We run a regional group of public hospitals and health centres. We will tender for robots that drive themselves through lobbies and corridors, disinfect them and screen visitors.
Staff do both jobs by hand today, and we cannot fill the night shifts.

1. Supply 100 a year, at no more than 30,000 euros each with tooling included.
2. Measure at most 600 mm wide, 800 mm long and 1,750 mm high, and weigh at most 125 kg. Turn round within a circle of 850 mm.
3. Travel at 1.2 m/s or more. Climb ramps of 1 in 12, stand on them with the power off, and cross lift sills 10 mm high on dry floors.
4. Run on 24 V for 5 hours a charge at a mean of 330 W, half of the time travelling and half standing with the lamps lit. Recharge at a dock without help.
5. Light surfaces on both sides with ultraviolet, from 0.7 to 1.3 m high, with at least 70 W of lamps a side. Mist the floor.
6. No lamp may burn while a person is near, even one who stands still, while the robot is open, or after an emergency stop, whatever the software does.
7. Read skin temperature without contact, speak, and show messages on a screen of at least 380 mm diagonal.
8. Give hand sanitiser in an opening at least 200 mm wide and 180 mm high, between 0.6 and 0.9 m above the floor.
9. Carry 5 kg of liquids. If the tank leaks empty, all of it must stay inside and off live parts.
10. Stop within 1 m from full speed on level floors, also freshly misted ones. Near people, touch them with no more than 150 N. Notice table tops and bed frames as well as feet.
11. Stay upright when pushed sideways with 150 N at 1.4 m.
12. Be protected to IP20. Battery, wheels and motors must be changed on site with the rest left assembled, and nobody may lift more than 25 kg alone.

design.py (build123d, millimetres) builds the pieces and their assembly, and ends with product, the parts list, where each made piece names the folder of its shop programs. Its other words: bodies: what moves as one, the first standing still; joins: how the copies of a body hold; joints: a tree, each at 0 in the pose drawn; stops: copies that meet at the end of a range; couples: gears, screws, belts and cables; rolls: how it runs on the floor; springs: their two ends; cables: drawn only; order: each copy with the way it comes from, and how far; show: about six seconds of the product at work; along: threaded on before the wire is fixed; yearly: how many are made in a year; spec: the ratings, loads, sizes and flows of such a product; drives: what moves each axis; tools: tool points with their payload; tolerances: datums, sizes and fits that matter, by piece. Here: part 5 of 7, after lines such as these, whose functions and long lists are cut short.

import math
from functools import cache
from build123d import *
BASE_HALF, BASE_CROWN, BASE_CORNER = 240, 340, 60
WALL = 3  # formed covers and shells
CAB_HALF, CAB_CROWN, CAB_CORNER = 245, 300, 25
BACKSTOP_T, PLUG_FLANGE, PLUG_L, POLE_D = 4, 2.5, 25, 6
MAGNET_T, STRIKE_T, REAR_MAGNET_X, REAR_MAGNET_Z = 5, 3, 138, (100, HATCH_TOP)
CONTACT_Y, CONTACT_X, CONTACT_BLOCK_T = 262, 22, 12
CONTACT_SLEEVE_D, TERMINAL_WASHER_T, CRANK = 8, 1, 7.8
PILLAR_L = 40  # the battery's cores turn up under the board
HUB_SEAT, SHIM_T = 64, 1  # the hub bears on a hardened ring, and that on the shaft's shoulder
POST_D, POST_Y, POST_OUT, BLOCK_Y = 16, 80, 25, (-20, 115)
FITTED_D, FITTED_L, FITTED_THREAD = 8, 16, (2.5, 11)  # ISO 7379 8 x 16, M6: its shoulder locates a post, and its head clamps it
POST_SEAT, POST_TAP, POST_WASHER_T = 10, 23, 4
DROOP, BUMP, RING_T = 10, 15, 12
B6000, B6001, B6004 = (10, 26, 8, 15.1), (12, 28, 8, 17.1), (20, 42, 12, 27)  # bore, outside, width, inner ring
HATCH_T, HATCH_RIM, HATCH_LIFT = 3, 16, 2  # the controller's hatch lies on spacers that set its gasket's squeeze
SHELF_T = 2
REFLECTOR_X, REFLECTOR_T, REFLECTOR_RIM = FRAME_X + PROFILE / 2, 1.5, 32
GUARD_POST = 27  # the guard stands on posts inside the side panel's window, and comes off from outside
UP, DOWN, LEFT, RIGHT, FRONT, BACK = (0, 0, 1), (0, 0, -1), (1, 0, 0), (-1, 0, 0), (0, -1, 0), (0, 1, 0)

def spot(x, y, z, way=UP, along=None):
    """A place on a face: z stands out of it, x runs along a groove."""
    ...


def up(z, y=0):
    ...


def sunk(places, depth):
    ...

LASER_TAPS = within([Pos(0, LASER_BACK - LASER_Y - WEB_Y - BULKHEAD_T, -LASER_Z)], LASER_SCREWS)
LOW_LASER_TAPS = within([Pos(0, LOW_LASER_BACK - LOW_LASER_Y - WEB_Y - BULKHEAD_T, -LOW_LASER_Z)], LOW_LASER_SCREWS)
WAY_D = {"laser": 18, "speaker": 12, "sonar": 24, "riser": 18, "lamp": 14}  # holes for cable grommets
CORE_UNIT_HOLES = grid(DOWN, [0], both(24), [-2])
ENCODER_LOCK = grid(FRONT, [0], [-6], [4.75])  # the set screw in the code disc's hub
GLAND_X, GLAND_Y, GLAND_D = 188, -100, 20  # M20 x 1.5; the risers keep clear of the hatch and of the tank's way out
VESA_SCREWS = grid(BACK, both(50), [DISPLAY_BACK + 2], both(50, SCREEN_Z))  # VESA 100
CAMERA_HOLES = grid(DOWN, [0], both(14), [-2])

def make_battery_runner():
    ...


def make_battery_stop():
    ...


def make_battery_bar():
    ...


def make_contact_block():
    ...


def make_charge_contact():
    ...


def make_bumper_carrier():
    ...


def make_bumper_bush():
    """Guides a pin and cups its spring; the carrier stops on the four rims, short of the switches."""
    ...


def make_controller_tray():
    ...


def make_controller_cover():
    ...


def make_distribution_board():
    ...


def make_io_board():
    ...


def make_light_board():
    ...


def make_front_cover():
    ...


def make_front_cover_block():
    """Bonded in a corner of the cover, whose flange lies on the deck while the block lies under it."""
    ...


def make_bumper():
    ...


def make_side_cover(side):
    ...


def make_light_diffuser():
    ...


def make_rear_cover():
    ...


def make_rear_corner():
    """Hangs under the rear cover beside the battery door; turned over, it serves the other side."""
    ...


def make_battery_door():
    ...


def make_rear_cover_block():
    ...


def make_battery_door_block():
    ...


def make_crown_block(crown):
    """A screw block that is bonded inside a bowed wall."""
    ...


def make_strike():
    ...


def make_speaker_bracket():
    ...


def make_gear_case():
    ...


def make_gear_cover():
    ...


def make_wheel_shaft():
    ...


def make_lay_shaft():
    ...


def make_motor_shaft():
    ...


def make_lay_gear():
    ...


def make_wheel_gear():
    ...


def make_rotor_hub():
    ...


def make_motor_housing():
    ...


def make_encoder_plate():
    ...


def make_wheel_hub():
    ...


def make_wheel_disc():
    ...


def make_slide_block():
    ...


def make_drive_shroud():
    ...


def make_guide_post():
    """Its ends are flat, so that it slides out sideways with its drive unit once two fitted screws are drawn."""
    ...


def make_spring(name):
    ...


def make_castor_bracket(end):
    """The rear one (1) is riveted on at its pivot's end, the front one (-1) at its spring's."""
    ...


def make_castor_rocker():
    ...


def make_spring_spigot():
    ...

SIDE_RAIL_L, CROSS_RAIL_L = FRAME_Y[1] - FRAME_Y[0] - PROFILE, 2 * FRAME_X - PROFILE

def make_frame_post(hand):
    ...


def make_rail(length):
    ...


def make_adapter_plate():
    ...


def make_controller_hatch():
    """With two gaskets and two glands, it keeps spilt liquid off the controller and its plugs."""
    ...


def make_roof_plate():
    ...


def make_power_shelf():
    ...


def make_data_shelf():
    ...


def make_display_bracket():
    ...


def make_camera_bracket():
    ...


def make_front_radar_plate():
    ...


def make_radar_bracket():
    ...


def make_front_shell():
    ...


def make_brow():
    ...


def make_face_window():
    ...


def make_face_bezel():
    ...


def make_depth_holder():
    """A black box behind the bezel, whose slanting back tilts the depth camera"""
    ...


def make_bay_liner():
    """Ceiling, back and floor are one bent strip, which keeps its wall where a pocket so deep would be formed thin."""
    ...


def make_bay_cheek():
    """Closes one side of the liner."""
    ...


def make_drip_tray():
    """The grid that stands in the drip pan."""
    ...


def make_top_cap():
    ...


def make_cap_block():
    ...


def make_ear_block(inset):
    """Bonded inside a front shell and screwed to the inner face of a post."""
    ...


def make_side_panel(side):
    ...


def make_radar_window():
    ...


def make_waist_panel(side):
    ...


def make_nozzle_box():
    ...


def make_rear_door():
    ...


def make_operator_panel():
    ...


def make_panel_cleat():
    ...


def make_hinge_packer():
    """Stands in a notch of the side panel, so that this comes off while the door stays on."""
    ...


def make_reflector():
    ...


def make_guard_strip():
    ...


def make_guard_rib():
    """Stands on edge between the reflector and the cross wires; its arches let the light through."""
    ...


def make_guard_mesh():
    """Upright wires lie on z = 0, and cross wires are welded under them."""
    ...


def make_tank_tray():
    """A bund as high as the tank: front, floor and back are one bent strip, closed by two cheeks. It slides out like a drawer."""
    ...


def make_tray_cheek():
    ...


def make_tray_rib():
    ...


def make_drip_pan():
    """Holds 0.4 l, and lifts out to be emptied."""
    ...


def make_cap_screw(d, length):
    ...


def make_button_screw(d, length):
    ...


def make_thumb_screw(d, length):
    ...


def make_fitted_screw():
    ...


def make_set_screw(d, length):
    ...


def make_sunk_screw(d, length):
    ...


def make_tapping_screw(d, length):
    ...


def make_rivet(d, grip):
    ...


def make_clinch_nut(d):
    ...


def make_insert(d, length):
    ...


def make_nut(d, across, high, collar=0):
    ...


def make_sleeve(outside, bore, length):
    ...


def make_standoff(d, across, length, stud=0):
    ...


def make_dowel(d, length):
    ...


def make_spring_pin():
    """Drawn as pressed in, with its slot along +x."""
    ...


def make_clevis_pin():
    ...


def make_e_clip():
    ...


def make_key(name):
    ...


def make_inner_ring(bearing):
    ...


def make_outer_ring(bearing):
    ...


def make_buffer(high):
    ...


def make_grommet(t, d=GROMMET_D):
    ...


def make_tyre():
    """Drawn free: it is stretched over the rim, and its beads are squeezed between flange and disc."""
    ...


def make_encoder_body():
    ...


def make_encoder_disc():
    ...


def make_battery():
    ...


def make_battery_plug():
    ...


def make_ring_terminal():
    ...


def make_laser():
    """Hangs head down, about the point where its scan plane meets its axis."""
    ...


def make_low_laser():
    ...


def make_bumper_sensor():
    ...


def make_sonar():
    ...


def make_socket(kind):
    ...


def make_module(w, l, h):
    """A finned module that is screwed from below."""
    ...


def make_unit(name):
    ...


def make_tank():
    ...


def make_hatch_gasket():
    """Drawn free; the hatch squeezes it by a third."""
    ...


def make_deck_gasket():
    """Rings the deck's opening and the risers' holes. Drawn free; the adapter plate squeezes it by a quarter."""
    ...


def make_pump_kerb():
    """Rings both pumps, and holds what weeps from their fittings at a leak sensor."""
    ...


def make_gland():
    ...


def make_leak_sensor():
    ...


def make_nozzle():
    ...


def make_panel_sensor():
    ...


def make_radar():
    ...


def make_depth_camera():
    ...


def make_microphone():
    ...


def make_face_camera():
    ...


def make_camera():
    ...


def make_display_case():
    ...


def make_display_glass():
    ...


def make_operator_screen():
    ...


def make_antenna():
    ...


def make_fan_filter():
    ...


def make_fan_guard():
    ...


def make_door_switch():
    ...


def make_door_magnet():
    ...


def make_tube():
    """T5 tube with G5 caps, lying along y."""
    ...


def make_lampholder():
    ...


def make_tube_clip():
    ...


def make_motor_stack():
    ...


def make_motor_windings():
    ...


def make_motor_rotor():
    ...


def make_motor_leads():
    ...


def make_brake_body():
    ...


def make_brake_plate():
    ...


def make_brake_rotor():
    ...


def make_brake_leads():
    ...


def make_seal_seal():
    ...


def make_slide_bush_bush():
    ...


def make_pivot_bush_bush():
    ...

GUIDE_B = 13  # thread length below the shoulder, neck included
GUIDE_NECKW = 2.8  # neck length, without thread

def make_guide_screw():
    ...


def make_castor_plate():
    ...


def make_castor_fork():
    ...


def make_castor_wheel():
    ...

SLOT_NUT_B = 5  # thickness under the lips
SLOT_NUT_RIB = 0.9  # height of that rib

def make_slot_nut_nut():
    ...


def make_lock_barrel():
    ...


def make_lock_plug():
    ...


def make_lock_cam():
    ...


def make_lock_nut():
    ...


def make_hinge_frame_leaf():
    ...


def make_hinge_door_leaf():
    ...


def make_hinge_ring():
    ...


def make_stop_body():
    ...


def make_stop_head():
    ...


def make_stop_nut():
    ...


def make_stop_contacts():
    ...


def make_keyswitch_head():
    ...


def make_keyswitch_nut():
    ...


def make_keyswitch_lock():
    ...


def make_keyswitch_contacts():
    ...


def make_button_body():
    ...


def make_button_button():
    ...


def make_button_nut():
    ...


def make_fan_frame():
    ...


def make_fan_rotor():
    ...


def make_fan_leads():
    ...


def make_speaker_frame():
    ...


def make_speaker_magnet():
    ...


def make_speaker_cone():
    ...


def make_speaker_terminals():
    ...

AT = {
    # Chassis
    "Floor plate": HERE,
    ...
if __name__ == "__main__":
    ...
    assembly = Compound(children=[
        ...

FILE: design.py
        *[at * make_battery_runner() for at in AT["Battery runner"]],  # Battery runner
        *[at * make_sunk_screw(4, 16) for at in AT["Runner screw"]],  # Runner screw
        *[at * make_battery_stop() for at in AT["Battery stop"]],  # Battery stop
        *[at * make_rivet(4.8, 9) for at in AT["Battery stop rivet"]],  # Battery stop rivet
        *[at * make_battery() for at in AT["Battery"]],  # Battery
        *[at * make_battery_plug() for at in AT["Battery plug"]],  # Battery plug
        *[at * make_dowel(POLE_D, PLUG_L + 1) for at in AT["Battery plug contact"]],  # Battery plug contact
        *[at * make_button_screw(3, 6) for at in AT["Battery plug screw, thread lock"]],  # Battery plug screw, thread lock
        *[at * make_battery_bar() for at in AT["Battery bar"]],  # Battery bar
        *[at * make_button_screw(5, 10) for at in AT["Battery bar screw, thread lock"]],  # Battery bar screw, thread lock
        *[at * make_contact_block() for at in AT["Contact block"]],  # Contact block
        *[at * make_button_screw(4, 16) for at in AT["Contact block screw, thread lock"]],  # Contact block screw, thread lock
        *[at * make_charge_contact() for at in AT["Charge contact"]],  # Charge contact
        *[at * make_sunk_screw(4, 25) for at in AT["Contact screw"]],  # Contact screw
        *[at * make_sleeve(CONTACT_SLEEVE_D, 4.2, CONTACT_BLOCK_T) for at in AT["Contact sleeve"]],  # Contact sleeve
        *[at * make_sleeve(12, 4.3, TERMINAL_WASHER_T) for at in AT["Terminal washer"]],  # Terminal washer
        *[at * make_ring_terminal() for at in AT["Ring terminal"]],  # Ring terminal
        *[at * make_nut(4, 7, 3.2, 1.8) for at in AT["Contact nut"]],  # Contact nut
        *[at * make_unit("Charge diode") for at in AT["Charge diode"]],  # Charge diode
        *[at * make_button_screw(4, 6) for at in AT["Diode screw, thread lock"]],  # Diode screw, thread lock
        *[at * make_unit("Main fuse") for at in AT["Main fuse"]],  # Main fuse
        *[at * make_button_screw(4, 6) for at in AT["Fuse screw, thread lock"]],  # Fuse screw, thread lock
        *[at * make_unit("Safety controller") for at in AT["Safety controller"]],  # Safety controller
        *[at * make_button_screw(4, 6) for at in AT["Safety controller screw, thread lock"]],  # Safety controller screw, thread lock
        *[at * make_laser() for at in AT["Safety laser scanner"]],  # Safety laser scanner
        *[at * make_sleeve(10, 5.3, 19) for at in AT["Laser spacer"]],  # Laser spacer
        *[at * make_button_screw(5, 30) for at in AT["Laser screw"]],  # Laser screw
        *[at * make_low_laser() for at in AT["Low laser"]],  # Low laser
        *[at * make_sleeve(10, 5.3, 65) for at in AT["Low laser spacer"]],  # Low laser spacer
        *[at * make_cap_screw(5, 80) for at in AT["Low laser screw"]],  # Low laser screw
        *[at * make_bumper_bush() for at in AT["Bumper bush"]],  # Bumper bush
        *[at * make_bumper_sensor() for at in AT["Bumper sensor"]],  # Bumper sensor
        *[at * make_nut(12, 18, 6) for at in AT["Sensor front nut"]],  # Sensor front nut
        *[at * make_nut(12, 18, 6) for at in AT["Sensor rear nut"]],  # Sensor rear nut
        *[at * make_guide_screw() for at in AT["Bumper pin"]],  # Bumper pin

        *[at * make_nut(8, 13, 6.8, 2.4) for at in AT["Bumper pin nut"]],  # Bumper pin nut
        *[at * make_spring("bumper") for at in AT["Bumper spring"]],  # Bumper spring
        *[at * make_bumper_carrier() for at in AT["Bumper carrier"]],  # Bumper carrier
        *[at * make_bumper() for at in AT["Bumper"]],  # Bumper
        *[at * make_crown_block(BASE_CROWN) for at in AT["Bumper block"]],  # Bumper block
        *[at * make_tapping_screw(4.2, 16) for at in AT["Bumper screw"]],  # Bumper screw
        *[at * make_gear_cover() for at in AT["Gear cover"]],  # Gear cover
        *[at * make_gear_case() for at in AT["Gear case"]],  # Gear case
        *[at * make_dowel(5, 16) for at in AT["Case dowel"]],  # Case dowel
        *[at * make_cap_screw(5, 25) for at in AT["Case screw"]],  # Case screw
        *[at * make_wheel_shaft() for at in AT["Wheel shaft"]],  # Wheel shaft
        *[at * make_wheel_gear() for at in AT["Wheel gear"]],  # Wheel gear
        *[at * make_key("gear") for at in AT["Wheel gear key"]],  # Wheel gear key
        *[at * make_inner_ring(B6004) for at in AT["Inboard wheel bearing inner ring"]],  # Inboard wheel bearing inner ring
        *[at * make_outer_ring(B6004) for at in AT["Inboard wheel bearing outer ring"]],  # Inboard wheel bearing outer ring
        *[at * make_inner_ring(B6004) for at in AT["Outboard wheel bearing inner ring"]],  # Outboard wheel bearing inner ring
        *[at * make_outer_ring(B6004) for at in AT["Outboard wheel bearing outer ring"]],  # Outboard wheel bearing outer ring
        *[at * make_seal_seal() for at in AT["Shaft seal"]],  # Shaft seal
        *[at * make_lay_shaft() for at in AT["Lay shaft"]],  # Lay shaft
        *[at * make_lay_gear() for at in AT["Lay gear"]],  # Lay gear
        *[at * make_key("lay") for at in AT["Lay gear key"]],  # Lay gear key
        *[at * make_inner_ring(B6000) for at in AT["Inboard lay bearing inner ring"]],  # Inboard lay bearing inner ring
        *[at * make_outer_ring(B6000) for at in AT["Inboard lay bearing outer ring"]],  # Inboard lay bearing outer ring
        *[at * make_inner_ring(B6000) for at in AT["Outboard lay bearing inner ring"]],  # Outboard lay bearing inner ring
        *[at * make_outer_ring(B6000) for at in AT["Outboard lay bearing outer ring"]],  # Outboard lay bearing outer ring
        *[at * make_motor_shaft() for at in AT["Motor shaft"]],  # Motor shaft
        *[at * make_rotor_hub() for at in AT["Rotor hub"]],  # Rotor hub
        *[at * make_inner_ring(B6001) for at in AT["Front motor bearing inner ring"]],  # Front motor bearing inner ring
        *[at * make_outer_ring(B6001) for at in AT["Front motor bearing outer ring"]],  # Front motor bearing outer ring
        *[at * make_inner_ring(B6000) for at in AT["Rear motor bearing inner ring"]],  # Rear motor bearing inner ring
        *[at * make_outer_ring(B6000) for at in AT["Rear motor bearing outer ring"]],  # Rear motor bearing outer ring
        *[at * make_motor_housing() for at in AT["Motor housing"]],  # Motor housing
        *[at * make_sleeve(7.3, 5, 10) for at in AT["Motor lead sleeve"]],  # Motor lead sleeve
        *[at * make_cap_screw(4, 45) for at in AT["Housing screw"]],  # Housing screw
        *[at * make_motor_stack() for at in AT["Motor stator"]],  # Motor stator
        *[at * make_motor_windings() for at in AT["Motor windings"]],  # Motor windings
        *[at * make_motor_leads() for at in AT["Motor leads"]],  # Motor leads
        *[at * make_motor_rotor() for at in AT["Motor rotor"]],  # Motor rotor
        *[at * make_brake_body() for at in AT["Brake body"]],  # Brake body
        *[at * make_brake_plate() for at in AT["Brake armature"]],  # Brake armature
        *[at * make_brake_leads() for at in AT["Brake leads"]],  # Brake leads
        *[at * make_brake_rotor() for at in AT["Brake disc"]],  # Brake disc
        *[at * make_key("brake") for at in AT["Brake key"]],  # Brake key
        *[at * make_encoder_plate() for at in AT["Encoder plate"]],  # Encoder plate
        *[at * make_cap_screw(3, 40) for at in AT["Brake screw, thread lock"]],  # Brake screw, thread lock
        *[at * make_encoder_body() for at in AT["Encoder"]],  # Encoder
        *[at * make_encoder_disc() for at in AT["Encoder disc"]],  # Encoder disc
        *[at * make_set_screw(3, 3) for at in AT["Encoder set screw"]],  # Encoder set screw
        *[at * make_button_screw(3, 6) for at in AT["Encoder screw"]],  # Encoder screw
        *[at * make_slide_block() for at in AT["Slide block"]],  # Slide block
        *[at * make_slide_bush_bush() for at in AT["Slide bush"]],  # Slide bush
        *[at * make_cap_screw(5, 25) for at in AT["Slide screw"]],  # Slide screw
        *[at * make_drive_shroud() for at in AT["Drive shroud"]],  # Drive shroud
        *[at * make_button_screw(4, 10) for at in AT["Shroud screw, thread lock"]],  # Shroud screw, thread lock
        *[at * make_sleeve(24, 17.05, SHIM_T) for at in AT["Wheel shim"]],  # Wheel shim
        *[at * make_wheel_hub() for at in AT["Wheel hub"]],  # Wheel hub
        *[at * make_key("wheel") for at in AT["Wheel key"]],  # Wheel key
        *[at * make_tyre() for at in AT["Tyre"]],  # Tyre
        *[at * make_wheel_disc() for at in AT["Wheel disc"]],  # Wheel disc
        *[at * make_button_screw(8, 20) for at in AT["Wheel screw, thread lock"]],  # Wheel screw, thread lock
        *[at * make_guide_post() for at in AT["Guide post"]],  # Guide post
        *[at * make_sleeve(21, 8.4, POST_WASHER_T) for at in AT["Post washer"]],  # Post washer
        *[at * make_fitted_screw() for at in AT["Post foot screw, thread lock"]],  # Post foot screw, thread lock
        *[at * make_fitted_screw() for at in AT["Post head screw, thread lock"]],  # Post head screw, thread lock
        *[at * make_sleeve(30, POST_D - 1, RING_T) for at in AT["Droop buffer"]],  # Droop buffer
        *[at * make_spring("wheel") for at in AT["Wheel spring"]],  # Wheel spring
        *[at * make_buffer(20) for at in AT["Bump buffer"]],  # Bump buffer
        *[at * make_nut(6, 10, 5.2, 1.8) for at in AT["Bump buffer nut"]],  # Bump buffer nut
        *[at * make_castor_bracket(1) for at in AT["Castor bracket"]],  # Castor bracket
        *[at * make_castor_bracket(-1) for at in AT["Front castor bracket"]],  # Front castor bracket
        *[at * make_rivet(4.8, 7) for at in AT["Bracket rivet"]],  # Bracket rivet
        *[at * make_castor_rocker() for at in AT["Castor rocker"]],  # Castor rocker
        *[at * make_pivot_bush_bush() for at in AT["Rocker bush"]],  # Rocker bush
        *[at * make_clevis_pin() for at in AT["Rocker pin"]],  # Rocker pin
        *[at * make_e_clip() for at in AT["Rocker clip"]],  # Rocker clip
        *[at * make_spring_pin() for at in AT["Rocker stop pin"]],  # Rocker stop pin
        *[at * make_spring("castor") for at in AT["Castor spring"]],  # Castor spring
        *[at * make_spring_spigot() for at in AT["Spring spigot"]],  # Spring spigot
        *[at * make_button_screw(5, 10) for at in AT["Spigot screw, thread lock"]],  # Spigot screw, thread lock
        *[at * make_castor_plate() for at in AT["Castor plate"]],  # Castor plate
        *[at * make_castor_fork() for at in AT["Castor fork"]],  # Castor fork
        *[at * make_castor_wheel() for at in AT["Castor wheel"]],  # Castor wheel
        *[at * make_button_screw(8, 20) for at in AT["Castor screw, thread lock"]],  # Castor screw, thread lock
        *[at * make_controller_tray() for at in AT["Controller tray"]],  # Controller tray
        *[at * make_controller_cover() for at in AT["Controller cover"]],  # Controller cover
        *[at * make_button_screw(4, 10) for at in AT["Controller screw, thread lock"]],  # Controller screw, thread lock
        *[at * make_module(48, 70, 25) for at in AT["Servo drive"]],  # Servo drive
        *[at * make_module(48, 70, 25) for at in AT["Navigation computer"]],  # Navigation computer
        *[at * make_button_screw(3, 6) for at in AT["Module screw, thread lock"]],  # Module screw, thread lock
        *[at * make_standoff(3, 5.5, PILLAR_L) for at in AT["Board pillar"]],  # Board pillar
        *[at * make_button_screw(3, 6) for at in AT["Pillar screw, thread lock"]],  # Pillar screw, thread lock
        *[at * make_distribution_board() for at in AT["Distribution board"]],  # Distribution board
        *[at * make_button_screw(3, 6) for at in AT["Distribution board screw"]],  # Distribution board screw
        *[at * make_socket("signal") for at in AT["Signal socket"]],  # Signal socket
        *[at * make_socket("data") for at in AT["Data socket"]],  # Data socket
        *[at * make_socket("power") for at in AT["Power socket"]],  # Power socket
        *[at * make_speaker_bracket() for at in AT["Speaker bracket"]],  # Speaker bracket
        *[at * make_rivet(4, 8) for at in AT["Deck rivet"]],  # Deck rivet
        *[at * make_speaker_frame() for at in AT["Speaker frame"]],  # Speaker frame
        *[at * make_speaker_magnet() for at in AT["Speaker magnet"]],  # Speaker magnet
        *[at * make_speaker_cone() for at in AT["Speaker cone"]],  # Speaker cone
        *[at * make_speaker_terminals() for at in AT["Speaker terminals"]],  # Speaker terminals
        *[at * make_tapping_screw(3.5, 9.5) for at in AT["Speaker screw"]],  # Speaker screw
        *[at * make_front_cover() for at in AT["Front cover"]],  # Front cover
        *[at * make_front_cover_block() for at in AT["Front cover block"]],  # Front cover block
        *[at * make_button_screw(4, 25) for at in AT["Front cover screw"]],  # Front cover screw
        *[at * make_side_cover(1) for at in AT["Left cover"]],  # Left cover
        *[at * make_side_cover(-1) for at in AT["Right cover"]],  # Right cover
        *[at * make_light_board() for at in AT["Light board"]],  # Light board
        *[at * make_insert(3, WALL) for at in AT["Light board insert"]],  # Light board insert
        *[at * make_button_screw(3, 6) for at in AT["Light board screw"]],  # Light board screw
        *[at * make_light_diffuser() for at in AT["Light diffuser"]],  # Light diffuser
        *[at * make_rear_cover() for at in AT["Rear cover"]],  # Rear cover
        *[at * make_rear_corner() for at in AT["Rear corner"]],  # Rear corner
        *[at * make_rear_cover_block() for at in AT["Rear cover block"]],  # Rear cover block
        *[at * make_sonar() for at in AT["Sonar"]],  # Sonar
        *[at * make_battery_door() for at in AT["Battery door"]],  # Battery door
        *[at * make_battery_door_block() for at in AT["Battery door block"]],  # Battery door block
        *[at * make_sleeve(20, 0, MAGNET_T) for at in AT["Side magnet"]],  # Side magnet
        *[at * make_strike() for at in AT["Side strike"]],  # Side strike
        *[at * make_sleeve(20, 0, MAGNET_T) for at in AT["Rear magnet"]],  # Rear magnet
        *[at * make_strike() for at in AT["Rear strike"]],  # Rear strike
        *[at * make_sleeve(20, 0, MAGNET_T) for at in AT["Hatch magnet"]],  # Hatch magnet
        *[at * make_strike() for at in AT["Hatch strike"]],  # Hatch strike
        *[at * make_sleeve(20, 6.6, 6) for at in AT["Adapter spacer"]],  # Adapter spacer
        *[at * make_deck_gasket() for at in AT["Deck gasket"]],  # Deck gasket
        *[at * make_adapter_plate() for at in AT["Adapter plate"]],  # Adapter plate
        *[at * make_hatch_gasket() for at in AT["Hatch gasket"]],  # Hatch gasket
        *[at * make_sleeve(8, 4.3, HATCH_LIFT) for at in AT["Hatch spacer"]],  # Hatch spacer
        *[at * make_controller_hatch() for at in AT["Controller hatch"]],  # Controller hatch
        *[at * make_button_screw(4, 10) for at in AT["Hatch screw, thread lock"]],  # Hatch screw, thread lock
        *[at * make_cap_screw(6, 25) for at in AT["Adapter screw"]],  # Adapter screw
        *[at * make_gland() for at in AT["Riser gland"]],  # Riser gland
        *[at * make_frame_post(1) for at in AT["Post A"]],  # Post A
        *[at * make_frame_post(-1) for at in AT["Post B"]],  # Post B
        *[at * make_button_screw(6, 20) for at in AT["Frame foot screw"]],  # Frame foot screw
        *[at * make_rail(SIDE_RAIL_L) for at in AT["Side rail"]],  # Side rail
        *[at * make_rail(CROSS_RAIL_L) for at in AT["Cross rail"]],  # Cross rail
        *[at * make_button_screw(6, 35) for at in AT["Side rail screw"]],  # Side rail screw
        *[at * make_button_screw(6, 35) for at in AT["Cross rail screw"]],  # Cross rail screw
        *[at * make_slot_nut_nut() for at in AT["Front post nut"]],  # Front post nut
        *[at * make_slot_nut_nut() for at in AT["Rear post nut"]],  # Rear post nut
        *[at * make_slot_nut_nut() for at in AT["Side rail nut"]],  # Side rail nut
        *[at * make_slot_nut_nut() for at in AT["Cross rail nut"]],  # Cross rail nut
        *[at * make_roof_plate() for at in AT["Roof plate"]],  # Roof plate
        *[at * make_clinch_nut(4) for at in AT["Roof nut"]],  # Roof nut
        *[at * make_button_screw(6, 20) for at in AT["Roof screw, thread lock"]],  # Roof screw, thread lock
        *[at * make_power_shelf() for at in AT["Power shelf"]],  # Power shelf
        *[at * make_data_shelf() for at in AT["Data shelf"]],  # Data shelf
        *[at * make_button_screw(5, 10) for at in AT["Shelf screw, thread lock"]],  # Shelf screw, thread lock
        *[at * make_grommet(SHELF_T) for at in AT["Shelf grommet"]],  # Shelf grommet
        *[at * make_unit("Ballast") for at in AT["Ballast"]],  # Ballast
        *[at * make_unit("Converter") for at in AT["Converter"]],  # Converter
        *[at * make_unit("Lamp contactor") for at in AT["Lamp contactor"]],  # Lamp contactor
        *[at * make_unit("Safety relay") for at in AT["Safety relay"]],  # Safety relay
        *[at * make_unit("Fuse block") for at in AT["Fuse block"]],  # Fuse block
        *[at * make_unit("Computer") for at in AT["Computer"]],  # Computer
        *[at * make_unit("Modem") for at in AT["Modem"]],  # Modem
        *[at * make_unit("Lamp controller") for at in AT["Lamp controller"]],  # Lamp controller
        *[at * make_unit("Spray pump") for at in AT["Spray pump"]],  # Spray pump
        *[at * make_unit("Sanitiser pump") for at in AT["Sanitiser pump"]],  # Sanitiser pump
        *[at * make_clinch_nut(4) for at in AT["Power shelf nut"]],  # Power shelf nut
        *[at * make_clinch_nut(4) for at in AT["Data shelf nut"]],  # Data shelf nut
        *[at * make_button_screw(4, 6) for at in AT["Power unit screw, thread lock"]],  # Power unit screw, thread lock
        *[at * make_button_screw(4, 6) for at in AT["Data unit screw, thread lock"]],  # Data unit screw, thread lock
        *[at * make_button_screw(4, 8) for at in AT["Pump screw, thread lock"]],  # Pump screw, thread lock
        *[at * make_sleeve(4.2, 3, 10) for at in AT["Shelf standoff"]],  # Shelf standoff
        *[at * make_io_board() for at in AT["IO board"]],  # IO board
        *[at * make_button_screw(3, 6) for at in AT["IO board screw"]],  # IO board screw
        *[at * make_tank_tray() for at in AT["Tank tray"]],  # Tank tray
        *[at * make_tray_cheek() for at in AT["Tray cheek"]],  # Tray cheek
        *[at * make_tray_rib() for at in AT["Tray rib"]],  # Tray rib
        *[at * make_tank() for at in AT["Tank"]],  # Tank
        *[at * make_pump_kerb() for at in AT["Pump kerb"]],  # Pump kerb
        *[at * make_leak_sensor() for at in AT["Leak sensor"]],  # Leak sensor
        *[at * make_thumb_screw(4, 8) for at in AT["Tray thumb screw"]],  # Tray thumb screw
        *[at * make_nozzle_box() for at in AT["Nozzle box"]],  # Nozzle box
        *[at * make_button_screw(4, 10) for at in AT["Nozzle box screw"]],  # Nozzle box screw
        *[at * make_nozzle() for at in AT["Nozzle"]],  # Nozzle
        *[at * make_nozzle() for at in AT["Spout"]],  # Spout
        *[at * make_nut(10, 16, 5) for at in AT["Nozzle nut"]],  # Nozzle nut
        *[at * make_display_bracket() for at in AT["Display bracket"]],  # Display bracket
        *[at * make_button_screw(5, 10) for at in AT["Display bracket screw, thread lock"]],  # Display bracket screw, thread lock
        *[at * make_display_case() for at in AT["Face display"]],  # Face display
        *[at * make_display_glass() for at in AT["Display glass"]],  # Display glass
        *[at * make_button_screw(4, 10) for at in AT["Display screw"]],  # Display screw
        *[at * make_camera_bracket() for at in AT["Camera bracket"]],  # Camera bracket
        *[at * make_rivet(4, 5) for at in AT["Roof rivet"]],  # Roof rivet
        *[at * make_camera() for at in AT["Thermal camera"]],  # Thermal camera
        *[at * make_camera() for at in AT["Colour camera"]],  # Colour camera
        *[at * make_button_screw(3, 6) for at in AT["Camera screw"]],  # Camera screw
        *[at * make_antenna() for at in AT["Antenna"]],  # Antenna
        *[at * make_nut(12, 18, 6) for at in AT["Antenna nut"]],  # Antenna nut
        *[at * make_radar_bracket() for at in AT["Radar bracket"]],  # Radar bracket
        *[at * make_radar() for at in AT["Flank radar"]],  # Flank radar
        *[at * make_tapping_screw(3.5, 9.5) for at in AT["Radar screw"]],  # Radar screw
        *[at * make_front_radar_plate() for at in AT["Front radar plate"]],  # Front radar plate
        *[at * make_slot_nut_nut() for at in AT["Front rail nut"]],  # Front rail nut
        *[at * make_button_screw(5, 10) for at in AT["Front radar plate screw, thread lock"]],  # Front radar plate screw, thread lock
        *[at * make_radar() for at in AT["Front radar"]],  # Front radar
        *[at * make_tapping_screw(3.5, 9.5) for at in AT["Front radar screw"]],  # Front radar screw
        *[at * make_radar() for at in AT["Rear radar"]],  # Rear radar
        *[at * make_tapping_screw(3.5, 9.5) for at in AT["Rear radar screw"]],  # Rear radar screw
        *[at * make_front_shell() for at in AT["Front shell"]],  # Front shell
        *[at * make_ear_block(WALL) for at in AT["Shell block"]],  # Shell block
        *[at * make_bay_liner() for at in AT["Bay liner"]],  # Bay liner
        *[at * make_bay_cheek() for at in AT["Bay cheek"]],  # Bay cheek
        *[at * make_drip_pan() for at in AT["Drip pan"]],  # Drip pan
        *[at * make_drip_tray() for at in AT["Drip tray"]],  # Drip tray
        *[at * make_panel_sensor() for at in AT["Hand sensor"]],  # Hand sensor
        *[at * make_panel_sensor() for at in AT["Presence sensor"]],  # Presence sensor
        *[at * make_nut(18, 24, 4) for at in AT["Presence sensor nut"]],  # Presence sensor nut
        *[at * make_nut(18, 24, 4) for at in AT["Hand sensor nut"]],  # Hand sensor nut
        *[at * make_face_bezel() for at in AT["Face bezel"]],  # Face bezel
        *[at * make_ear_block(2 * WALL) for at in AT["Bezel block"]],  # Bezel block
        *[at * make_face_window() for at in AT["Face window"]],  # Face window
        *[at * make_face_camera() for at in AT["Face camera"]],  # Face camera
        *[at * make_depth_holder() for at in AT["Depth camera holder"]],  # Depth camera holder
        *[at * make_depth_camera() for at in AT["Depth camera"]],  # Depth camera
        *[at * make_button_screw(3, 8) for at in AT["Depth camera screw"]],  # Depth camera screw
        *[at * make_button_screw(5, 20) for at in AT["Shell screw"]],  # Shell screw
        *[at * make_brow() for at in AT["Brow"]],  # Brow
        *[at * make_crown_block(CAB_CROWN) for at in AT["Brow block"]],  # Brow block
        *[at * make_tapping_screw(4.2, 16) for at in AT["Brow screw"]],  # Brow screw
        *[at * make_microphone() for at in AT["Microphone"]],  # Microphone
        *[at * make_top_cap() for at in AT["Top cap"]],  # Top cap
        *[at * make_cap_block() for at in AT["Cap block"]],  # Cap block
        *[at * make_tapping_screw(4.2, 16) for at in AT["Cap screw"]],  # Cap screw
        *[at * make_standoff(5, 8, 80, 8) for at in AT["Waist post"]],  # Waist post
        *[at * make_waist_panel(1) for at in AT["Left waist panel"]],  # Left waist panel
        *[at * make_waist_panel(-1) for at in AT["Right waist panel"]],  # Right waist panel
        *[at * make_cap_screw(5, 10) for at in AT["Waist screw, thread lock"]],  # Waist screw, thread lock
        *[at * make_side_panel(1) for at in AT["Left side panel"]],  # Left side panel
        *[at * make_side_panel(-1) for at in AT["Right side panel"]],  # Right side panel
        *[at * make_radar_window() for at in AT["Radar window"]],  # Radar window
        *[at * make_button_screw(4, 10) for at in AT["Side panel screw, thread lock"]],  # Side panel screw, thread lock
        *[at * make_button_screw(5, 10) for at in AT["Return screw, thread lock"]],  # Return screw, thread lock
        *[at * make_reflector() for at in AT["Reflector"]],  # Reflector
        *[at * make_clinch_nut(4) for at in AT["Reflector nut"]],  # Reflector nut
        *[at * make_button_screw(5, 10) for at in AT["Reflector screw, thread lock"]],  # Reflector screw, thread lock
        *[at * make_lampholder() for at in AT["Lampholder"]],  # Lampholder
        *[at * make_grommet(REFLECTOR_T, WAY_D["lamp"]) for at in AT["Lamp grommet"]],  # Lamp grommet
        *[at * make_button_screw(3, 6) for at in AT["Lampholder screw"]],  # Lampholder screw
        *[at * make_tube_clip() for at in AT["Tube clip"]],  # Tube clip
        *[at * make_tapping_screw(2.9, 6.5) for at in AT["Clip screw"]],  # Clip screw
        *[at * make_tube() for at in AT["UV tube"]],  # UV tube
        *[at * make_standoff(4, 7, GUARD_POST, 6) for at in AT["Guard post, thread lock"]],  # Guard post, thread lock
        *[at * make_guard_strip() for at in AT["Guard strip"]],  # Guard strip
        *[at * make_guard_rib() for at in AT["Guard rib"]],  # Guard rib
        *[at * make_guard_mesh() for at in AT["Guard mesh"]],  # Guard mesh
        *[at * make_button_screw(4, 8) for at in AT["Guard screw, thread lock"]],  # Guard screw, thread lock
        *[at * make_operator_panel() for at in AT["Operator panel"]],  # Operator panel
        *[at * make_button_screw(5, 10) for at in AT["Operator panel screw, thread lock"]],  # Operator panel screw, thread lock
        *[at * make_panel_cleat() for at in AT["Panel cleat"]],  # Panel cleat
        *[at * make_clinch_nut(5) for at in AT["Cleat nut"]],  # Cleat nut
        *[at * make_slot_nut_nut() for at in AT["Cleat post nut"]],  # Cleat post nut
        *[at * make_button_screw(5, 10) for at in AT["Cleat screw, thread lock"]],  # Cleat screw, thread lock
        *[at * make_button_screw(5, 8) for at in AT["Panel foot screw, thread lock"]],  # Panel foot screw, thread lock
        *[at * make_operator_screen() for at in AT["Status screen"]],  # Status screen
        *[at * make_tapping_screw(2.9, 9.5) for at in AT["Status screen screw"]],  # Status screen screw
        *[at * make_stop_body() for at in AT["Stop button body"]],  # Stop button body
        *[at * make_stop_head() for at in AT["Stop button head"]],  # Stop button head
        *[at * make_stop_nut() for at in AT["Stop button nut"]],  # Stop button nut
        *[at * make_stop_contacts() for at in AT["Stop button contacts"]],  # Stop button contacts
        *[at * make_keyswitch_head() for at in AT["Key switch head"]],  # Key switch head
        *[at * make_keyswitch_nut() for at in AT["Key switch nut"]],  # Key switch nut
        *[at * make_keyswitch_lock() for at in AT["Key switch lock"]],  # Key switch lock
        *[at * make_keyswitch_contacts() for at in AT["Key switch contacts"]],  # Key switch contacts
        *[at * make_button_body() for at in AT["Push button body"]],  # Push button body
        *[at * make_button_button() for at in AT["Push button cap"]],  # Push button cap
        *[at * make_button_nut() for at in AT["Push button nut"]],  # Push button nut
        *[at * make_fan_frame() for at in AT["Fan frame"]],  # Fan frame
        *[at * make_fan_rotor() for at in AT["Fan rotor"]],  # Fan rotor
        *[at * make_fan_leads() for at in AT["Fan leads"]],  # Fan leads
        *[at * make_fan_filter() for at in AT["Fan filter"]],  # Fan filter
        *[at * make_fan_guard() for at in AT["Fan guard"]],  # Fan guard
        *[at * make_cap_screw(4, 45) for at in AT["Fan screw"]],  # Fan screw
        *[at * make_nut(4, 7, 3.2, 1.8) for at in AT["Fan nut"]],  # Fan nut
        *[at * make_rear_door() for at in AT["Service door"]],  # Service door
        *[at * make_clinch_nut(5) for at in AT["Door nut"]],  # Door nut
        *[at * make_hinge_packer() for at in AT["Hinge packer"]],  # Hinge packer
        *[at * make_hinge_frame_leaf() for at in AT["Hinge frame leaf"]],  # Hinge frame leaf
        *[at * make_hinge_door_leaf() for at in AT["Hinge door leaf"]],  # Hinge door leaf
        *[at * make_hinge_ring() for at in AT["Hinge ring"]],  # Hinge ring
        *[at * make_button_screw(5, 12) for at in AT["Hinge frame screw, thread lock"]],  # Hinge frame screw, thread lock
        *[at * make_button_screw(5, 8) for at in AT["Hinge door screw, thread lock"]],  # Hinge door screw, thread lock
        *[at * make_lock_barrel() for at in AT["Lock barrel"]],  # Lock barrel
        *[at * make_lock_plug() for at in AT["Lock plug"]],  # Lock plug
        *[at * make_lock_cam() for at in AT["Lock cam"]],  # Lock cam
        *[at * make_lock_nut() for at in AT["Lock nut"]],  # Lock nut
        *[at * make_door_switch() for at in AT["Door switch"]],  # Door switch
        *[at * make_button_screw(5, 20) for at in AT["Door switch screw"]],  # Door switch screw
        *[at * make_door_magnet() for at in AT["Door magnet"]],  # Door magnet
    ])


# ---------------------------------------------------------------- Product
def made(folder, material, finish, **more):
    return {"folder": folder, "material": material, "finish": finish, **more}


def bought(name, material, finish, grams, **more):
    return {"bought": name, "material": material, "finish": finish, "grams": grams, **more}


def stud(d, pitch, start, end):
    return [{"male": True, "d": d, "pitch": pitch, "from": [0, 0, start], "to": [0, 0, end]}]


def tapped(places, d, pitch, depth):
    return [{"male": False, "d": d, "pitch": pitch, "from": list(a.position), "to": list(b.position)} for a, b in zip(places, sunk(places, depth))]


SHEET, BAR, SECTION, BRIGHT = "aluminium 5052-H32", "aluminium 6061-T6", "aluminium 6063-T6", "aluminium 1050-H14"
ALLOY, STAINLESS, ACETAL = "alloy steel 42CrMo4", "stainless steel 304", "acetal (POM)"
WHITE, WHITE_ABS, GREY = "#f4f5f3 paint", "#f4f5f3 plastic", "#c9cbca paint"
BLACK, BLACK_PLASTIC = "#1b1c1f paint", "#17181b plastic"
MOTOR = "frameless torque motor 70 x 10, bore 40, 0.75 N m, 24 V 250 W, Hall sensors"
BRAKE = "spring-applied brake 0.4 N m, 24 V, bore 6, 46 x 28, flange"
ENCODER = "optical kit encoder, 500 lines, bore 6, 5 V"
CONNECTOR = "blind-mate battery connector with lead-in funnel and floating contacts, 2 poles of 75 A and 6 signal poles"
CASTOR = "swivel castor, top plate 77 x 67, 75 x 25 polyurethane, 75 kg"
SPEAKER = "full-range loudspeaker 66 x 66 x 33, 8 ohm, 5 W"
DISPLAY = "open-frame LCD monitor 17 inch, 12 V 15 W, VESA 100"
STOP = "emergency stop button 22 mm, 40 mm head, twist release, 2 NC"
KEYSWITCH = "panel key switch 22 mm, 2 positions, maintained, 1 NO"
BUTTON = "panel push button 19 mm, momentary, flush, 5 A"
FAN = "axial fan 92 x 92 x 25, 12 V 3 W, 87 m3/h"
GUARD = "programmable safety controller, PL e, 16 safe inputs, 4 safe outputs with delay, speed monitor, Ethernet, 24 V 4 W"
HINGE = "lift-off flag hinge 80 x 50 x 2, left, screwed, 20 kg a pair"
CAM_LOCK = "cam lock 19 x 14, cam 35"
RADAR = "radar presence sensor 24 GHz, 140 x 100 degrees, 6 m, sees people who stand still, normally closed, 24 V 1 W"
FITTED_SCREW = bought("shoulder screw 8 x 16, M6, ISO 7379", "steel 12.9", "blackened steel", 14, threads=stud(6, 1, *[-FITTED_L - z for z in FITTED_THREAD]))
SLOT_NUT = bought("T-slot nut for profile, slot 6, M5, with ball, steel", "zinc steel", "zinc steel", 6.4, threads=tapped([up(SLOT_NUT_RIB)], 5, 0.8, SLOT_NUT_RIB + SLOT_NUT_B))

PIECES = {
    "Floor plate": made("floor_plate", SHEET, BLACK),
    "Front bulkhead": made("front_bulkhead", SHEET, BLACK),
    "Rear bulkhead": made("rear_bulkhead", SHEET, BLACK),
    "Bulkhead nut": {"bought": "CLINCH M5"},
    "Nose frame": made("nose_frame", SHEET, BLACK),
    "Nose nut": {"bought": "CLINCH M5"},
    "Floor rivet": bought("blind rivet 4.8 x 14, dome, aluminium", "aluminium AlMg3.5", "aluminium", 1.4, set=True),
    "Nose rivet": bought("blind rivet 4.8 x 12, dome, aluminium", "aluminium AlMg3.5", "aluminium", 1.4, set=True),
    "Bay wall": made("bay_wall", SHEET, BLACK),
    "Bay wall nut": {"bought": "CLINCH M5"},
    "Bay wall screw": {"bought": "ISO7380 M5x10"},
    "Drive bridge": made("drive_bridge", SHEET, BLACK),
    "Bridge nut": {"bought": "CLINCH M4"},
    "Bridge end nut": {"bought": "CLINCH M5"},
    "Bridge screw, thread lock": {"bought": "ISO7380 M5x12"},
    "Deck": made("deck", SHEET, BLACK),
    "Deck nut": {"bought": "CLINCH M6"},
    "Deck screw": {"bought": "ISO7380 M5x16"},
    "Laser grommet": bought("rubber grommet for a 18 mm hole, 18 x 12, 4 mm panel", "rubber", "black rubber", 2, flexible=True),
    "Speaker grommet": bought("rubber grommet for a 12 mm hole, 12 x 6, 4 mm panel", "rubber", "black rubber", 1.2, flexible=True),
    "Sonar grommet": bought("rubber grommet for a 24 mm hole, 24 x 18, 4 mm panel", "rubber", "black rubber", 3.2, flexible=True),
    "Riser grommet": bought("rubber grommet for a 18 mm hole, 18 x 12, 6 mm panel", "rubber", "black rubber", 2.4, flexible=True),
    "Battery runner": made("battery_runner", ACETAL, BLACK_PLASTIC),
    "Runner screw": {"bought": "ISO10642 M4x16"},
    "Battery stop": made("battery_stop", SHEET, BLACK),
    "Battery stop rivet": bought("blind rivet 4.8 x 14, dome, aluminium", "aluminium AlMg3.5", "aluminium", 1.4, set=True),
    "Battery": bought("LiFePO4 battery pack 25.6 V 72 Ah, with protection, fuse, thermistor and a main switch worked by start and off lines", "lithium iron phosphate cells in an ABS case", "#2b2d31 plastic", 19000),
    "Battery plug": bought(CONNECTOR, "PA6", "black plastic", 56),
    "Battery plug contact": bought(CONNECTOR, "brass", "silver", 6.2),
    "Battery plug screw, thread lock": {"bought": "ISO7380 M3x6"},
    "Battery bar": made("battery_bar", SHEET, BLACK),
    "Battery bar screw, thread lock": {"bought": "ISO7380 M5x10"},
    "Contact block": made("contact_block", ACETAL, BLACK_PLASTIC),
    "Contact block screw, thread lock": {"bought": "ISO7380 M4x16"},
    "Charge contact": made("charge_contact", "brass C360", "nickel"),
    "Contact screw": {"bought": "ISO10642 M4x25"},
    "Contact sleeve": bought("brass spacer sleeve 8 x 4.2 x 12, nickel-plated", "brass", "nickel", 3.7),
    "Terminal washer": bought("large washer ISO 7093 M4, 4.3 x 12 x 1, brass", "brass", "nickel", 0.8),
    "Ring terminal": bought("cranked crimp ring terminal M4, 4 mm2, with insulated barrel", "copper", "tin", 1.6),
    "Contact nut": {"bought": "ISO10511 M4"},
    "Charge diode": bought("ideal diode module 60 V 50 A", "aluminium", "aluminium", 60),
    "Diode screw, thread lock": {"bought": "ISO7380 M4x6"},
    "Main fuse": bought("bolt-down MIDI fuse 40 A, 32 V, in a covered holder", "PA6", "black plastic", 45),
    "Fuse screw, thread lock": {"bought": "ISO7380 M4x6"},
    "Safety controller": bought(GUARD, "PA6", "yellow plastic", 260),
    "Safety controller screw, thread lock": {"bought": "ISO7380 M4x6"},
    "Safety laser scanner": bought("safety laser scanner, 270 degrees, 15 m, two safe outputs, 24 V 8 W", "aluminium and polycarbonate", BLACK_PLASTIC, 1200, threads=tapped(LASER_TAPS, 5, 0.8, 10)),
    "Laser spacer": bought("aluminium spacer sleeve 10 x 5.3 x 19", "aluminium 6061-T6", "aluminium", 2.9),
    "Laser screw": {"bought": "ISO7380 M5x30"},
    "Low laser": bought("obstacle laser rangefinder, 125 degrees, 4 m, 24 V 3 W", "aluminium and polycarbonate", BLACK_PLASTIC, 250, threads=tapped(LOW_LASER_TAPS, 5, 0.8, 14)),
    "Low laser spacer": bought("aluminium spacer sleeve 10 x 5.3 x 65", "aluminium 6061-T6", "aluminium", 9.9),
    "Low laser screw": {"bought": "ISO4762 M5x80"},
    "Bumper bush": made("bumper_bush", ACETAL, BLACK_PLASTIC),
    "Bumper sensor": bought("optical distance switch M12 x 1, 3 to 50 mm, repeats to 0.2 mm, 1 ms, PNP, normally closed, 24 V", "brass", "nickel", 25, threads=stud(12, 1, 20, -18)),
    "Sensor front nut": {"bought": "ISO4035 M12x1"},
    "Sensor rear nut": {"bought": "ISO4035 M12x1"},
    "Bumper pin": bought("shoulder screw 10 x 50, M8, ISO 7379", "steel 12.9", "blackened steel", 45, threads=stud(8, 1.25, -GUIDE_NECKW, -GUIDE_B)),
    "Bumper pin nut": {"bought": "ISO7040 M8"},
    "Bumper spring": made("bumper_spring", "spring steel", "zinc steel"),
    "Bumper carrier": made("bumper_carrier", SHEET, BLACK),
    "Bumper": made("bumper", "ABS", WHITE_ABS),
    "Bumper block": made("bumper_block", "ABS", WHITE_ABS),
    "Bumper screw": {"bought": "TAPPING 4.2x16"},
    "Gear cover": made("gear_cover", BAR, "aluminium"),
    "Gear case": made("gear_case", BAR, "aluminium"),
    "Case dowel": {"bought": "ISO2338 5x16"},
    "Case screw": {"bought": "ISO4762 M5x25"},
    "Wheel shaft": made("wheel_shaft", ALLOY, "bright steel"),
    "Wheel gear": made("wheel_gear", ALLOY, "bright steel"),
    "Wheel gear key": bought("parallel key DIN6885 A 6 x 6 x 14, steel C45", "steel C45", "bright steel", 3.6),
    "Inboard wheel bearing inner ring": {"bought": "BEARING 6004"},
    "Inboard wheel bearing outer ring": {"bought": "BEARING 6004"},
    "Outboard wheel bearing inner ring": {"bought": "BEARING 6004"},
    "Outboard wheel bearing outer ring": {"bought": "BEARING 6004"},
    "Shaft seal": bought("rotary shaft seal 20 x 35 x 7, type A, NBR", "rubber NBR", "black rubber", 10),
    "Lay shaft": made("lay_shaft", ALLOY, "bright steel"),
    "Lay gear": made("lay_gear", ALLOY, "bright steel"),
    "Lay gear key": bought("parallel key DIN6885 A 4 x 4 x 10, steel C45", "steel C45", "bright steel", 1.1),
    "Inboard lay bearing inner ring": {"bought": "BEARING 6000"},
    "Inboard lay bearing outer ring": {"bought": "BEARING 6000"},
    "Outboard lay bearing inner ring": {"bought": "BEARING 6000"},
    "Outboard lay bearing outer ring": {"bought": "BEARING 6000"},
    "Motor shaft": made("motor_shaft", ALLOY, "bright steel"),
    "Rotor hub": made("rotor_hub", ALLOY, "bright steel"),
    "Front motor bearing inner ring": {"bought": "BEARING 6001"},
    "Front motor bearing outer ring": {"bought": "BEARING 6001"},
    "Rear motor bearing inner ring": {"bought": "BEARING 6000"},
    "Rear motor bearing outer ring": {"bought": "BEARING 6000"},
    "Motor housing": made("motor_housing", BAR, "aluminium"),
    "Motor lead sleeve": bought("silicone cable sleeve 7.3 x 5 x 10", "silicone", "black rubber", 0.3),
    "Housing screw": {"bought": "ISO4762 M4x45"},
    "Motor stator": bought(MOTOR, "laminated silicon steel", "steel", 89.2),
    "Motor windings": bought(MOTOR, "copper, potted", "copper", 102.9),
    "Motor leads": bought(MOTOR, "copper wire in ptfe, glass-epoxy board", "green", 2.9),
    "Motor rotor": bought(MOTOR, "steel ring with neodymium magnets", "nickel", 71.6),
    "Brake body": bought(BRAKE, "steel with a potted copper coil", "zinc steel", 190),
    "Brake armature": bought(BRAKE, "steel", "bright steel", 28),
    "Brake leads": bought(BRAKE, "copper wire in pvc", "black plastic", 0.2),
    "Brake disc": bought(BRAKE, "friction lining on a steel hub", "dark grey", 13),
    "Brake key": bought("parallel key DIN6885 A 2 x 2 x 6, steel C45", "steel C45", "bright steel", 0.18),
    "Encoder plate": made("encoder_plate", SHEET, "aluminium"),
    "Brake screw, thread lock": {"bought": "ISO4762 M3x40"},
    "Encoder": bought(ENCODER, "PC", "black plastic", 12),
    "Encoder disc": bought(ENCODER, "aluminium", "aluminium", 3, threads=tapped(ENCODER_LOCK, 3, 0.5, 3)),
    "Encoder set screw": {"bought": "ISO4026 M3x3"},
    "Encoder screw": {"bought": "ISO7380 M3x6"},
    "Slide block": made("slide_block", BAR, "aluminium"),
    "Slide bush": bought("flanged sintered bush 16 x 22 x 16", "sintered bronze", "bronze", 23.6),
    "Slide screw": {"bought": "ISO4762 M5x25"},
    "Drive shroud": made("drive_shroud", SHEET, BLACK),
    "Shroud screw, thread lock": {"bought": "ISO7380 M4x10"},
    "Wheel shim": bought("shim ring 17 x 24 x 1, hardened steel, DIN 988", "spring steel", "bright steel", 1.8),
    "Wheel hub": made("wheel_hub", BAR, "black anodised aluminium"),
    "Wheel key": bought("parallel key DIN6885 A 5 x 5 x 32, steel C45", "steel C45", "bright steel", 6.1),
    "Tyre": bought("foam-filled tyre 200 x 50, non-marking", "rubber", "#d8d8d4 rubber", 750),
    "Wheel disc": made("wheel_disc", "steel DC01", BLACK),
    "Wheel screw, thread lock": {"bought": "ISO7380 M8x20"},
    "Guide post": made("guide_post", "hardened shaft steel", "bright steel"),
    "Post washer": bought("heavy washer DIN 7349 M8, 8.4 x 21 x 4, steel", "zinc steel", "zinc steel", 9.1),
    "Post foot screw, thread lock": FITTED_SCREW,
    "Post head screw, thread lock": FITTED_SCREW,
    "Droop buffer": bought("hollow rubber buffer 30 x 15 x 12", "rubber NR", "black rubber", 7),
    "Wheel spring": made("wheel_spring", "spring steel", "zinc steel"),
    "Bump buffer": bought("rubber buffer 25 x 20, stud M6 x 12", "rubber NR", "black rubber", 19, threads=stud(6, 1, 0, -12)),
    "Bump buffer nut": {"bought": "ISO7040 M6"},
    "Castor bracket": made("castor_bracket", "steel DC01", "zinc steel"),
    "Front castor bracket": made("front_castor_bracket", "steel DC01", "zinc steel"),
    "Bracket rivet": bought("blind rivet 4.8 x 12, dome, steel", "zinc steel", "zinc steel", 3.2, set=True),
    "Castor rocker": made("castor_rocker", BAR, "aluminium"),
    "Rocker bush": bought("flanged plain bush 8 x 10 x 10, plastic", "acetal (POM)", "dark grey plastic", 0.55),
    "Rocker pin": bought("grooved clevis pin 8 x 83", "steel C45", "zinc steel", 35),
    "Rocker clip": {"bought": "DIN6799 6"},
    "Rocker stop pin": bought("slotted spring pin ISO 8752 8 x 85, heavy duty, 42.76 kN", "spring steel", "oiled spring steel", 19),
    "Castor spring": made("castor_spring", "spring steel", "zinc steel"),
    "Spring spigot": made("spring_spigot", BAR, "aluminium"),
    "Spigot screw, thread lock": {"bought": "ISO7380 M5x10"},
    "Castor plate": bought(CASTOR, "zinc steel", "zinc steel", 153),
    "Castor fork": bought(CASTOR, "zinc steel", "zinc steel", 194),
    "Castor wheel": bought(CASTOR, "rubber", "grey", 87),
    "Castor screw, thread lock": {"bought": "ISO7380 M8x20"},
    "Controller tray": made("controller_tray", SHEET, BLACK),
    "Controller cover": made("controller_cover", SHEET, BLACK),
    "Controller screw, thread lock": {"bought": "ISO7380 M4x10"},
    "Servo drive": bought("brushless servo drive 24 V, 15 A, 45 A peak, with brake output, quick-stop input and two-channel safe torque off", "aluminium and FR4", "#33363b paint", 140, threads=tapped(sunk(CORE_UNIT_HOLES, 2), 3, 0.5, 8)),
    "Navigation computer": bought("embedded navigation computer with gyroscope, 24 V 12 W", "aluminium and FR4", "aluminium", 130, threads=tapped(sunk(CORE_UNIT_HOLES, 2), 3, 0.5, 8)),
    "Module screw, thread lock": {"bought": "ISO7380 M3x6"},
    "Board pillar": bought("hexagon standoff M3 x 40, 5.5 across flats, brass", "brass", "brass", 8, threads=tapped([up(PILLAR_L), spot(0, 0, 0, DOWN)], 3, 0.5, 7.5)),
    "Pillar screw, thread lock": {"bought": "ISO7380 M3x6"},
    "Distribution board": made("distribution_board", "FR4", "green"),
    "Distribution board screw": {"bought": "ISO7380 M3x6"},
    "Signal socket": bought("keyed panel connector, 10 poles, 4.2 pitch, 9 A", "PA6", "#f1efe6 plastic", 4),
    "Data socket": bought("keyed panel connector, 12 poles, 3 pitch, 5 A", "PA6", "#f1efe6 plastic", 3),
    "Power socket": bought("keyed panel connector, 3 poles, 10 pitch, 50 A", "PA6", "#f1efe6 plastic", 14),
    "Speaker bracket": made("speaker_bracket", SHEET, BLACK),
    "Deck rivet": bought("blind rivet 4 x 12, dome, aluminium", "aluminium AlMg3.5", "aluminium", 0.9, set=True),
    "Speaker frame": bought(SPEAKER, "zinc steel", "zinc steel", 88),
    "Speaker magnet": bought(SPEAKER, "ferrite", "dark grey", 47),
    "Speaker cone": bought(SPEAKER, "paper", "black", 2.2, flexible=True),
    "Speaker terminals": bought(SPEAKER, "brass", "brass", 0.5),
    "Speaker screw": {"bought": "TAPPING 3.5x9.5"},
    "Front cover": made("front_cover", "ABS", WHITE_ABS),
    "Front cover block": made("front_cover_block", "ABS", WHITE_ABS),
    "Front cover screw": {"bought": "ISO7380 M4x25"},
    "Left cover": made("left_cover", "ABS", WHITE_ABS),
    "Right cover": made("right_cover", "ABS", WHITE_ABS),
    "Light board": made("light_board", "FR4", "white"),
    "Light board insert": {"bought": "INSERT M3x3"},
    "Light board screw": {"bought": "ISO7380 M3x6"},
    "Light diffuser": made("light_diffuser", "acrylic", "#dfe8f5 plastic"),
    "Rear cover": made("rear_cover", "ABS", WHITE_ABS),
    "Rear corner": made("rear_corner", "ABS", WHITE_ABS),
    "Rear cover block": made("rear_cover_block", "ABS", WHITE_ABS),
    "Sonar": bought("ultrasonic range sensor 20 x 20, addressed by RS-485, 12 V", "PBT", "black plastic", 12),
    "Battery door": made("battery_door", "ABS", WHITE_ABS),
    "Battery door block": made("battery_door_block", "ABS", WHITE_ABS),
    "Side magnet": {"bought": "MAGNET 20x5"},
    "Side strike": made("strike", "steel DC01", "zinc steel"),
    "Rear magnet": {"bought": "MAGNET 20x5"},
    "Rear strike": made("strike", "steel DC01", "zinc steel"),
    "Hatch magnet": {"bought": "MAGNET 20x5"},
    "Hatch strike": made("strike", "steel DC01", "zinc steel"),
    "Adapter spacer": bought("aluminium spacer sleeve 20 x 6.6 x 6", "aluminium 6061-T6", "aluminium", 4.5),

    "Deck gasket": bought("self-adhesive closed-cell foam strip 12 x 8, EPDM, 1.2 m", "EPDM foam", "black rubber", 16),
    "Adapter plate": made("adapter_plate", SHEET, "anodised aluminium"),
    "Hatch gasket": bought("self-adhesive closed-cell foam sheet 3 mm, EPDM, cut to size", "EPDM foam", "black rubber", 6),
    "Hatch spacer": bought("aluminium spacer sleeve 8 x 4.3 x 2", "aluminium 6061-T6", "aluminium", 0.2),
    "Controller hatch": made("controller_hatch", SHEET, "aluminium"),
    "Hatch screw, thread lock": {"bought": "ISO7380 M4x10"},
    "Adapter screw": {"bought": "ISO4762 M6x25"},
    "Riser gland": bought("cable gland M20 x 1.5, nylon, IP68, with sealing ring and an insert for its cables", "PA6", "grey plastic", 10, threads=stud(GLAND_D, 1.5, 0, -8)),
    "Post A": made("post_a", SECTION, "anodised aluminium"),
    "Post B": made("post_b", SECTION, "anodised aluminium"),
    "Frame foot screw": {"bought": "ISO7380 M6x20"},
    "Side rail": made("side_rail", SECTION, "anodised aluminium"),
    "Cross rail": made("cross_rail", SECTION, "anodised aluminium"),
    "Side rail screw": {"bought": "ISO7380 M6x35"},
    "Cross rail screw": {"bought": "ISO7380 M6x35"},
    "Front post nut": SLOT_NUT,
    "Rear post nut": SLOT_NUT,
    "Side rail nut": SLOT_NUT,
    "Cross rail nut": SLOT_NUT,
    "Roof plate": made("roof_plate", SHEET, "aluminium"),
    "Roof nut": {"bought": "CLINCH M4"},
    "Roof screw, thread lock": {"bought": "ISO7380 M6x20"},
    "Power shelf": made("power_shelf", SHEET, "aluminium"),
    "Data shelf": made("data_shelf", SHEET, "aluminium"),
    "Shelf screw, thread lock": {"bought": "ISO7380 M5x10"},
    "Shelf grommet": bought("rubber grommet for a 30 mm hole, 30 x 24, 2 mm panel", "rubber", "black rubber", 4.2, flexible=True),
    "Ballast": bought("electronic ballast for two 20 W UV-C tubes, 24 V 46 W", "aluminium", "aluminium", 190),
    "Converter": bought("DC-DC converter 24 V to 12 V, 100 W", "aluminium", "aluminium", 520),
    "Lamp contactor": bought("contactor, 24 V 2 W coil, 25 A, with mirror contact and suppressor", "PA6", "grey plastic", 340),
    "Safety relay": bought("safety relay, two channels, 4 NO contacts of 6 A, 24 V", "PA6", "yellow plastic", 190),
    "Fuse block": bought("blade fuse block, 6 ways, 32 V, with fuses", "PBT", "black plastic", 120),
    "Computer": bought("fanless computer with 2 x 3 W audio, 12 V 35 W", "aluminium", "#33363b paint", 1600),
    "Modem": bought("5G router, 12 V 8 W", "aluminium", "#33363b paint", 330),
    "Lamp controller": bought(GUARD, "PA6", "yellow plastic", 260),
    "Spray pump": bought("diaphragm pump 12 V 15 W, 0.5 l/min, with 4 bar bypass valve and twin outlet", "steel and PP", "black plastic", 380),
    "Sanitiser pump": bought("peristaltic dosing pump 12 V 5 W, 100 ml/min", "steel and PP", "black plastic", 210),
    "Power shelf nut": {"bought": "CLINCH M4"},
    "Data shelf nut": {"bought": "CLINCH M4"},
    "Power unit screw, thread lock": {"bought": "ISO7380 M4x6"},
    "Data unit screw, thread lock": {"bought": "ISO7380 M4x6"},
    "Pump screw, thread lock": {"bought": "ISO7380 M4x8"},
    "Shelf standoff": {"bought": "STANDOFF M3x10"},
    "IO board": made("io_board", "FR4", "green"),
    "IO board screw": {"bought": "ISO7380 M3x6"},
    "Tank tray": made("tank_tray", "ABS", BLACK_PLASTIC),
    "Tray cheek": made("tray_cheek", "ABS", BLACK_PLASTIC),
    "Tray rib": made("tray_rib", "ABS", BLACK_PLASTIC),
    "Tank": bought("two-chamber polyethylene tank 2 x 2.5 l, with vented caps, dip tubes, shut-off quick couplings and float switches", "HDPE", "#ecebe2 plastic", 540),
    "Pump kerb": bought("self-adhesive closed-cell foam strip 6 x 8, EPDM, 0.8 m", "EPDM foam", "black rubber", 5),
    "Leak sensor": bought("optical leak sensor 26 x 18, self-adhesive, NPN, 12 V", "ABS", "light grey plastic", 8),
    "Tray thumb screw": bought("knurled thumb screw M4 x 8, with collar, head 16 x 9.5, locking patch", "stainless steel 304", "stainless steel", 8, threads=stud(4, 0.7, 0, -8)),
    "Nozzle box": made("nozzle_box", "PA12", BLACK_PLASTIC),
    "Nozzle box screw": {"bought": "ISO7380 M4x10"},
    "Nozzle": bought("bulkhead misting nozzle M10 x 1, 0.1 l/min at 4 bar, with anti-drip valve, push-in for 6 mm tube", "stainless steel 316", "stainless steel", 20, threads=stud(10, 1, 0, -10)),
    "Spout": bought("bulkhead dosing spout M10 x 1, bore 1.5, push-in for 6 mm tube", "stainless steel 316", "stainless steel", 20, threads=stud(10, 1, 0, -10)),
    "Nozzle nut": {"bought": "ISO4035 M10x1"},
    "Display bracket": made("display_bracket", SHEET, "aluminium"),
    "Display bracket screw, thread lock": {"bought": "ISO7380 M5x10"},
    "Face display": bought(DISPLAY, "steel sheet", BLACK, 2100, threads=tapped(sunk(VESA_SCREWS, 2), 4, 0.7, 10)),
    "Display glass": bought(DISPLAY, "glass", "#2a3040 plastic", 580),
    "Display screw": {"bought": "ISO7380 M4x10"},
    "Camera bracket": made("camera_bracket", SHEET, BLACK),
    "Roof rivet": bought("blind rivet 4 x 8, dome, aluminium", "aluminium AlMg3.5", "aluminium", 0.9, set=True),
    "Thermal camera": bought("thermal camera 384 x 288, USB, 5 V 2 W", "aluminium", BLACK, 150, threads=tapped(sunk(CAMERA_HOLES, 2), 3, 0.5, 8)),
    "Colour camera": bought("colour camera 1920 x 1080, USB, 5 V 2 W", "aluminium", BLACK, 120, threads=tapped(sunk(CAMERA_HOLES, 2), 3, 0.5, 8)),
    "Camera screw": {"bought": "ISO7380 M3x6"},
    "Antenna": bought("5G puck antenna 56 x 15, stud M12 x 1", "ABS", "black plastic", 45, threads=stud(12, 1, 0, -14)),
    "Antenna nut": {"bought": "ISO4035 M12x1"},
    "Radar bracket": made("radar_bracket", SHEET, "aluminium"),
    "Flank radar": bought(RADAR, "ABS", "light grey plastic", 25),
    "Radar screw": {"bought": "TAPPING 3.5x9.5"},
    "Front radar plate": made("front_radar_plate", SHEET, "aluminium"),
    "Front rail nut": SLOT_NUT,
    "Front radar plate screw, thread lock": {"bought": "ISO7380 M5x10"},
    "Front radar": bought(RADAR, "ABS", "light grey plastic", 25),
    "Front radar screw": {"bought": "TAPPING 3.5x9.5"},
    "Rear radar": bought(RADAR + ", lead at the back", "ABS", "light grey plastic", 25),
    "Rear radar screw": {"bought": "TAPPING 3.5x9.5"},
    "Front shell": made("front_shell", "ABS", WHITE_ABS),
    "Shell block": made("shell_block", "ABS", WHITE_ABS),
    "Bay liner": made("bay_liner", "ABS", BLACK_PLASTIC),
    "Bay cheek": made("bay_cheek", "ABS", BLACK_PLASTIC),
    "Drip pan": made("drip_pan", "ABS", BLACK_PLASTIC),
    "Drip tray": made("drip_tray", "stainless steel 430", BLACK),
    "Hand sensor": bought("infrared proximity sensor M18 x 1, NPN, 12 V", "PBT", "black plastic", 9, threads=stud(18, 1, 0, -20)),
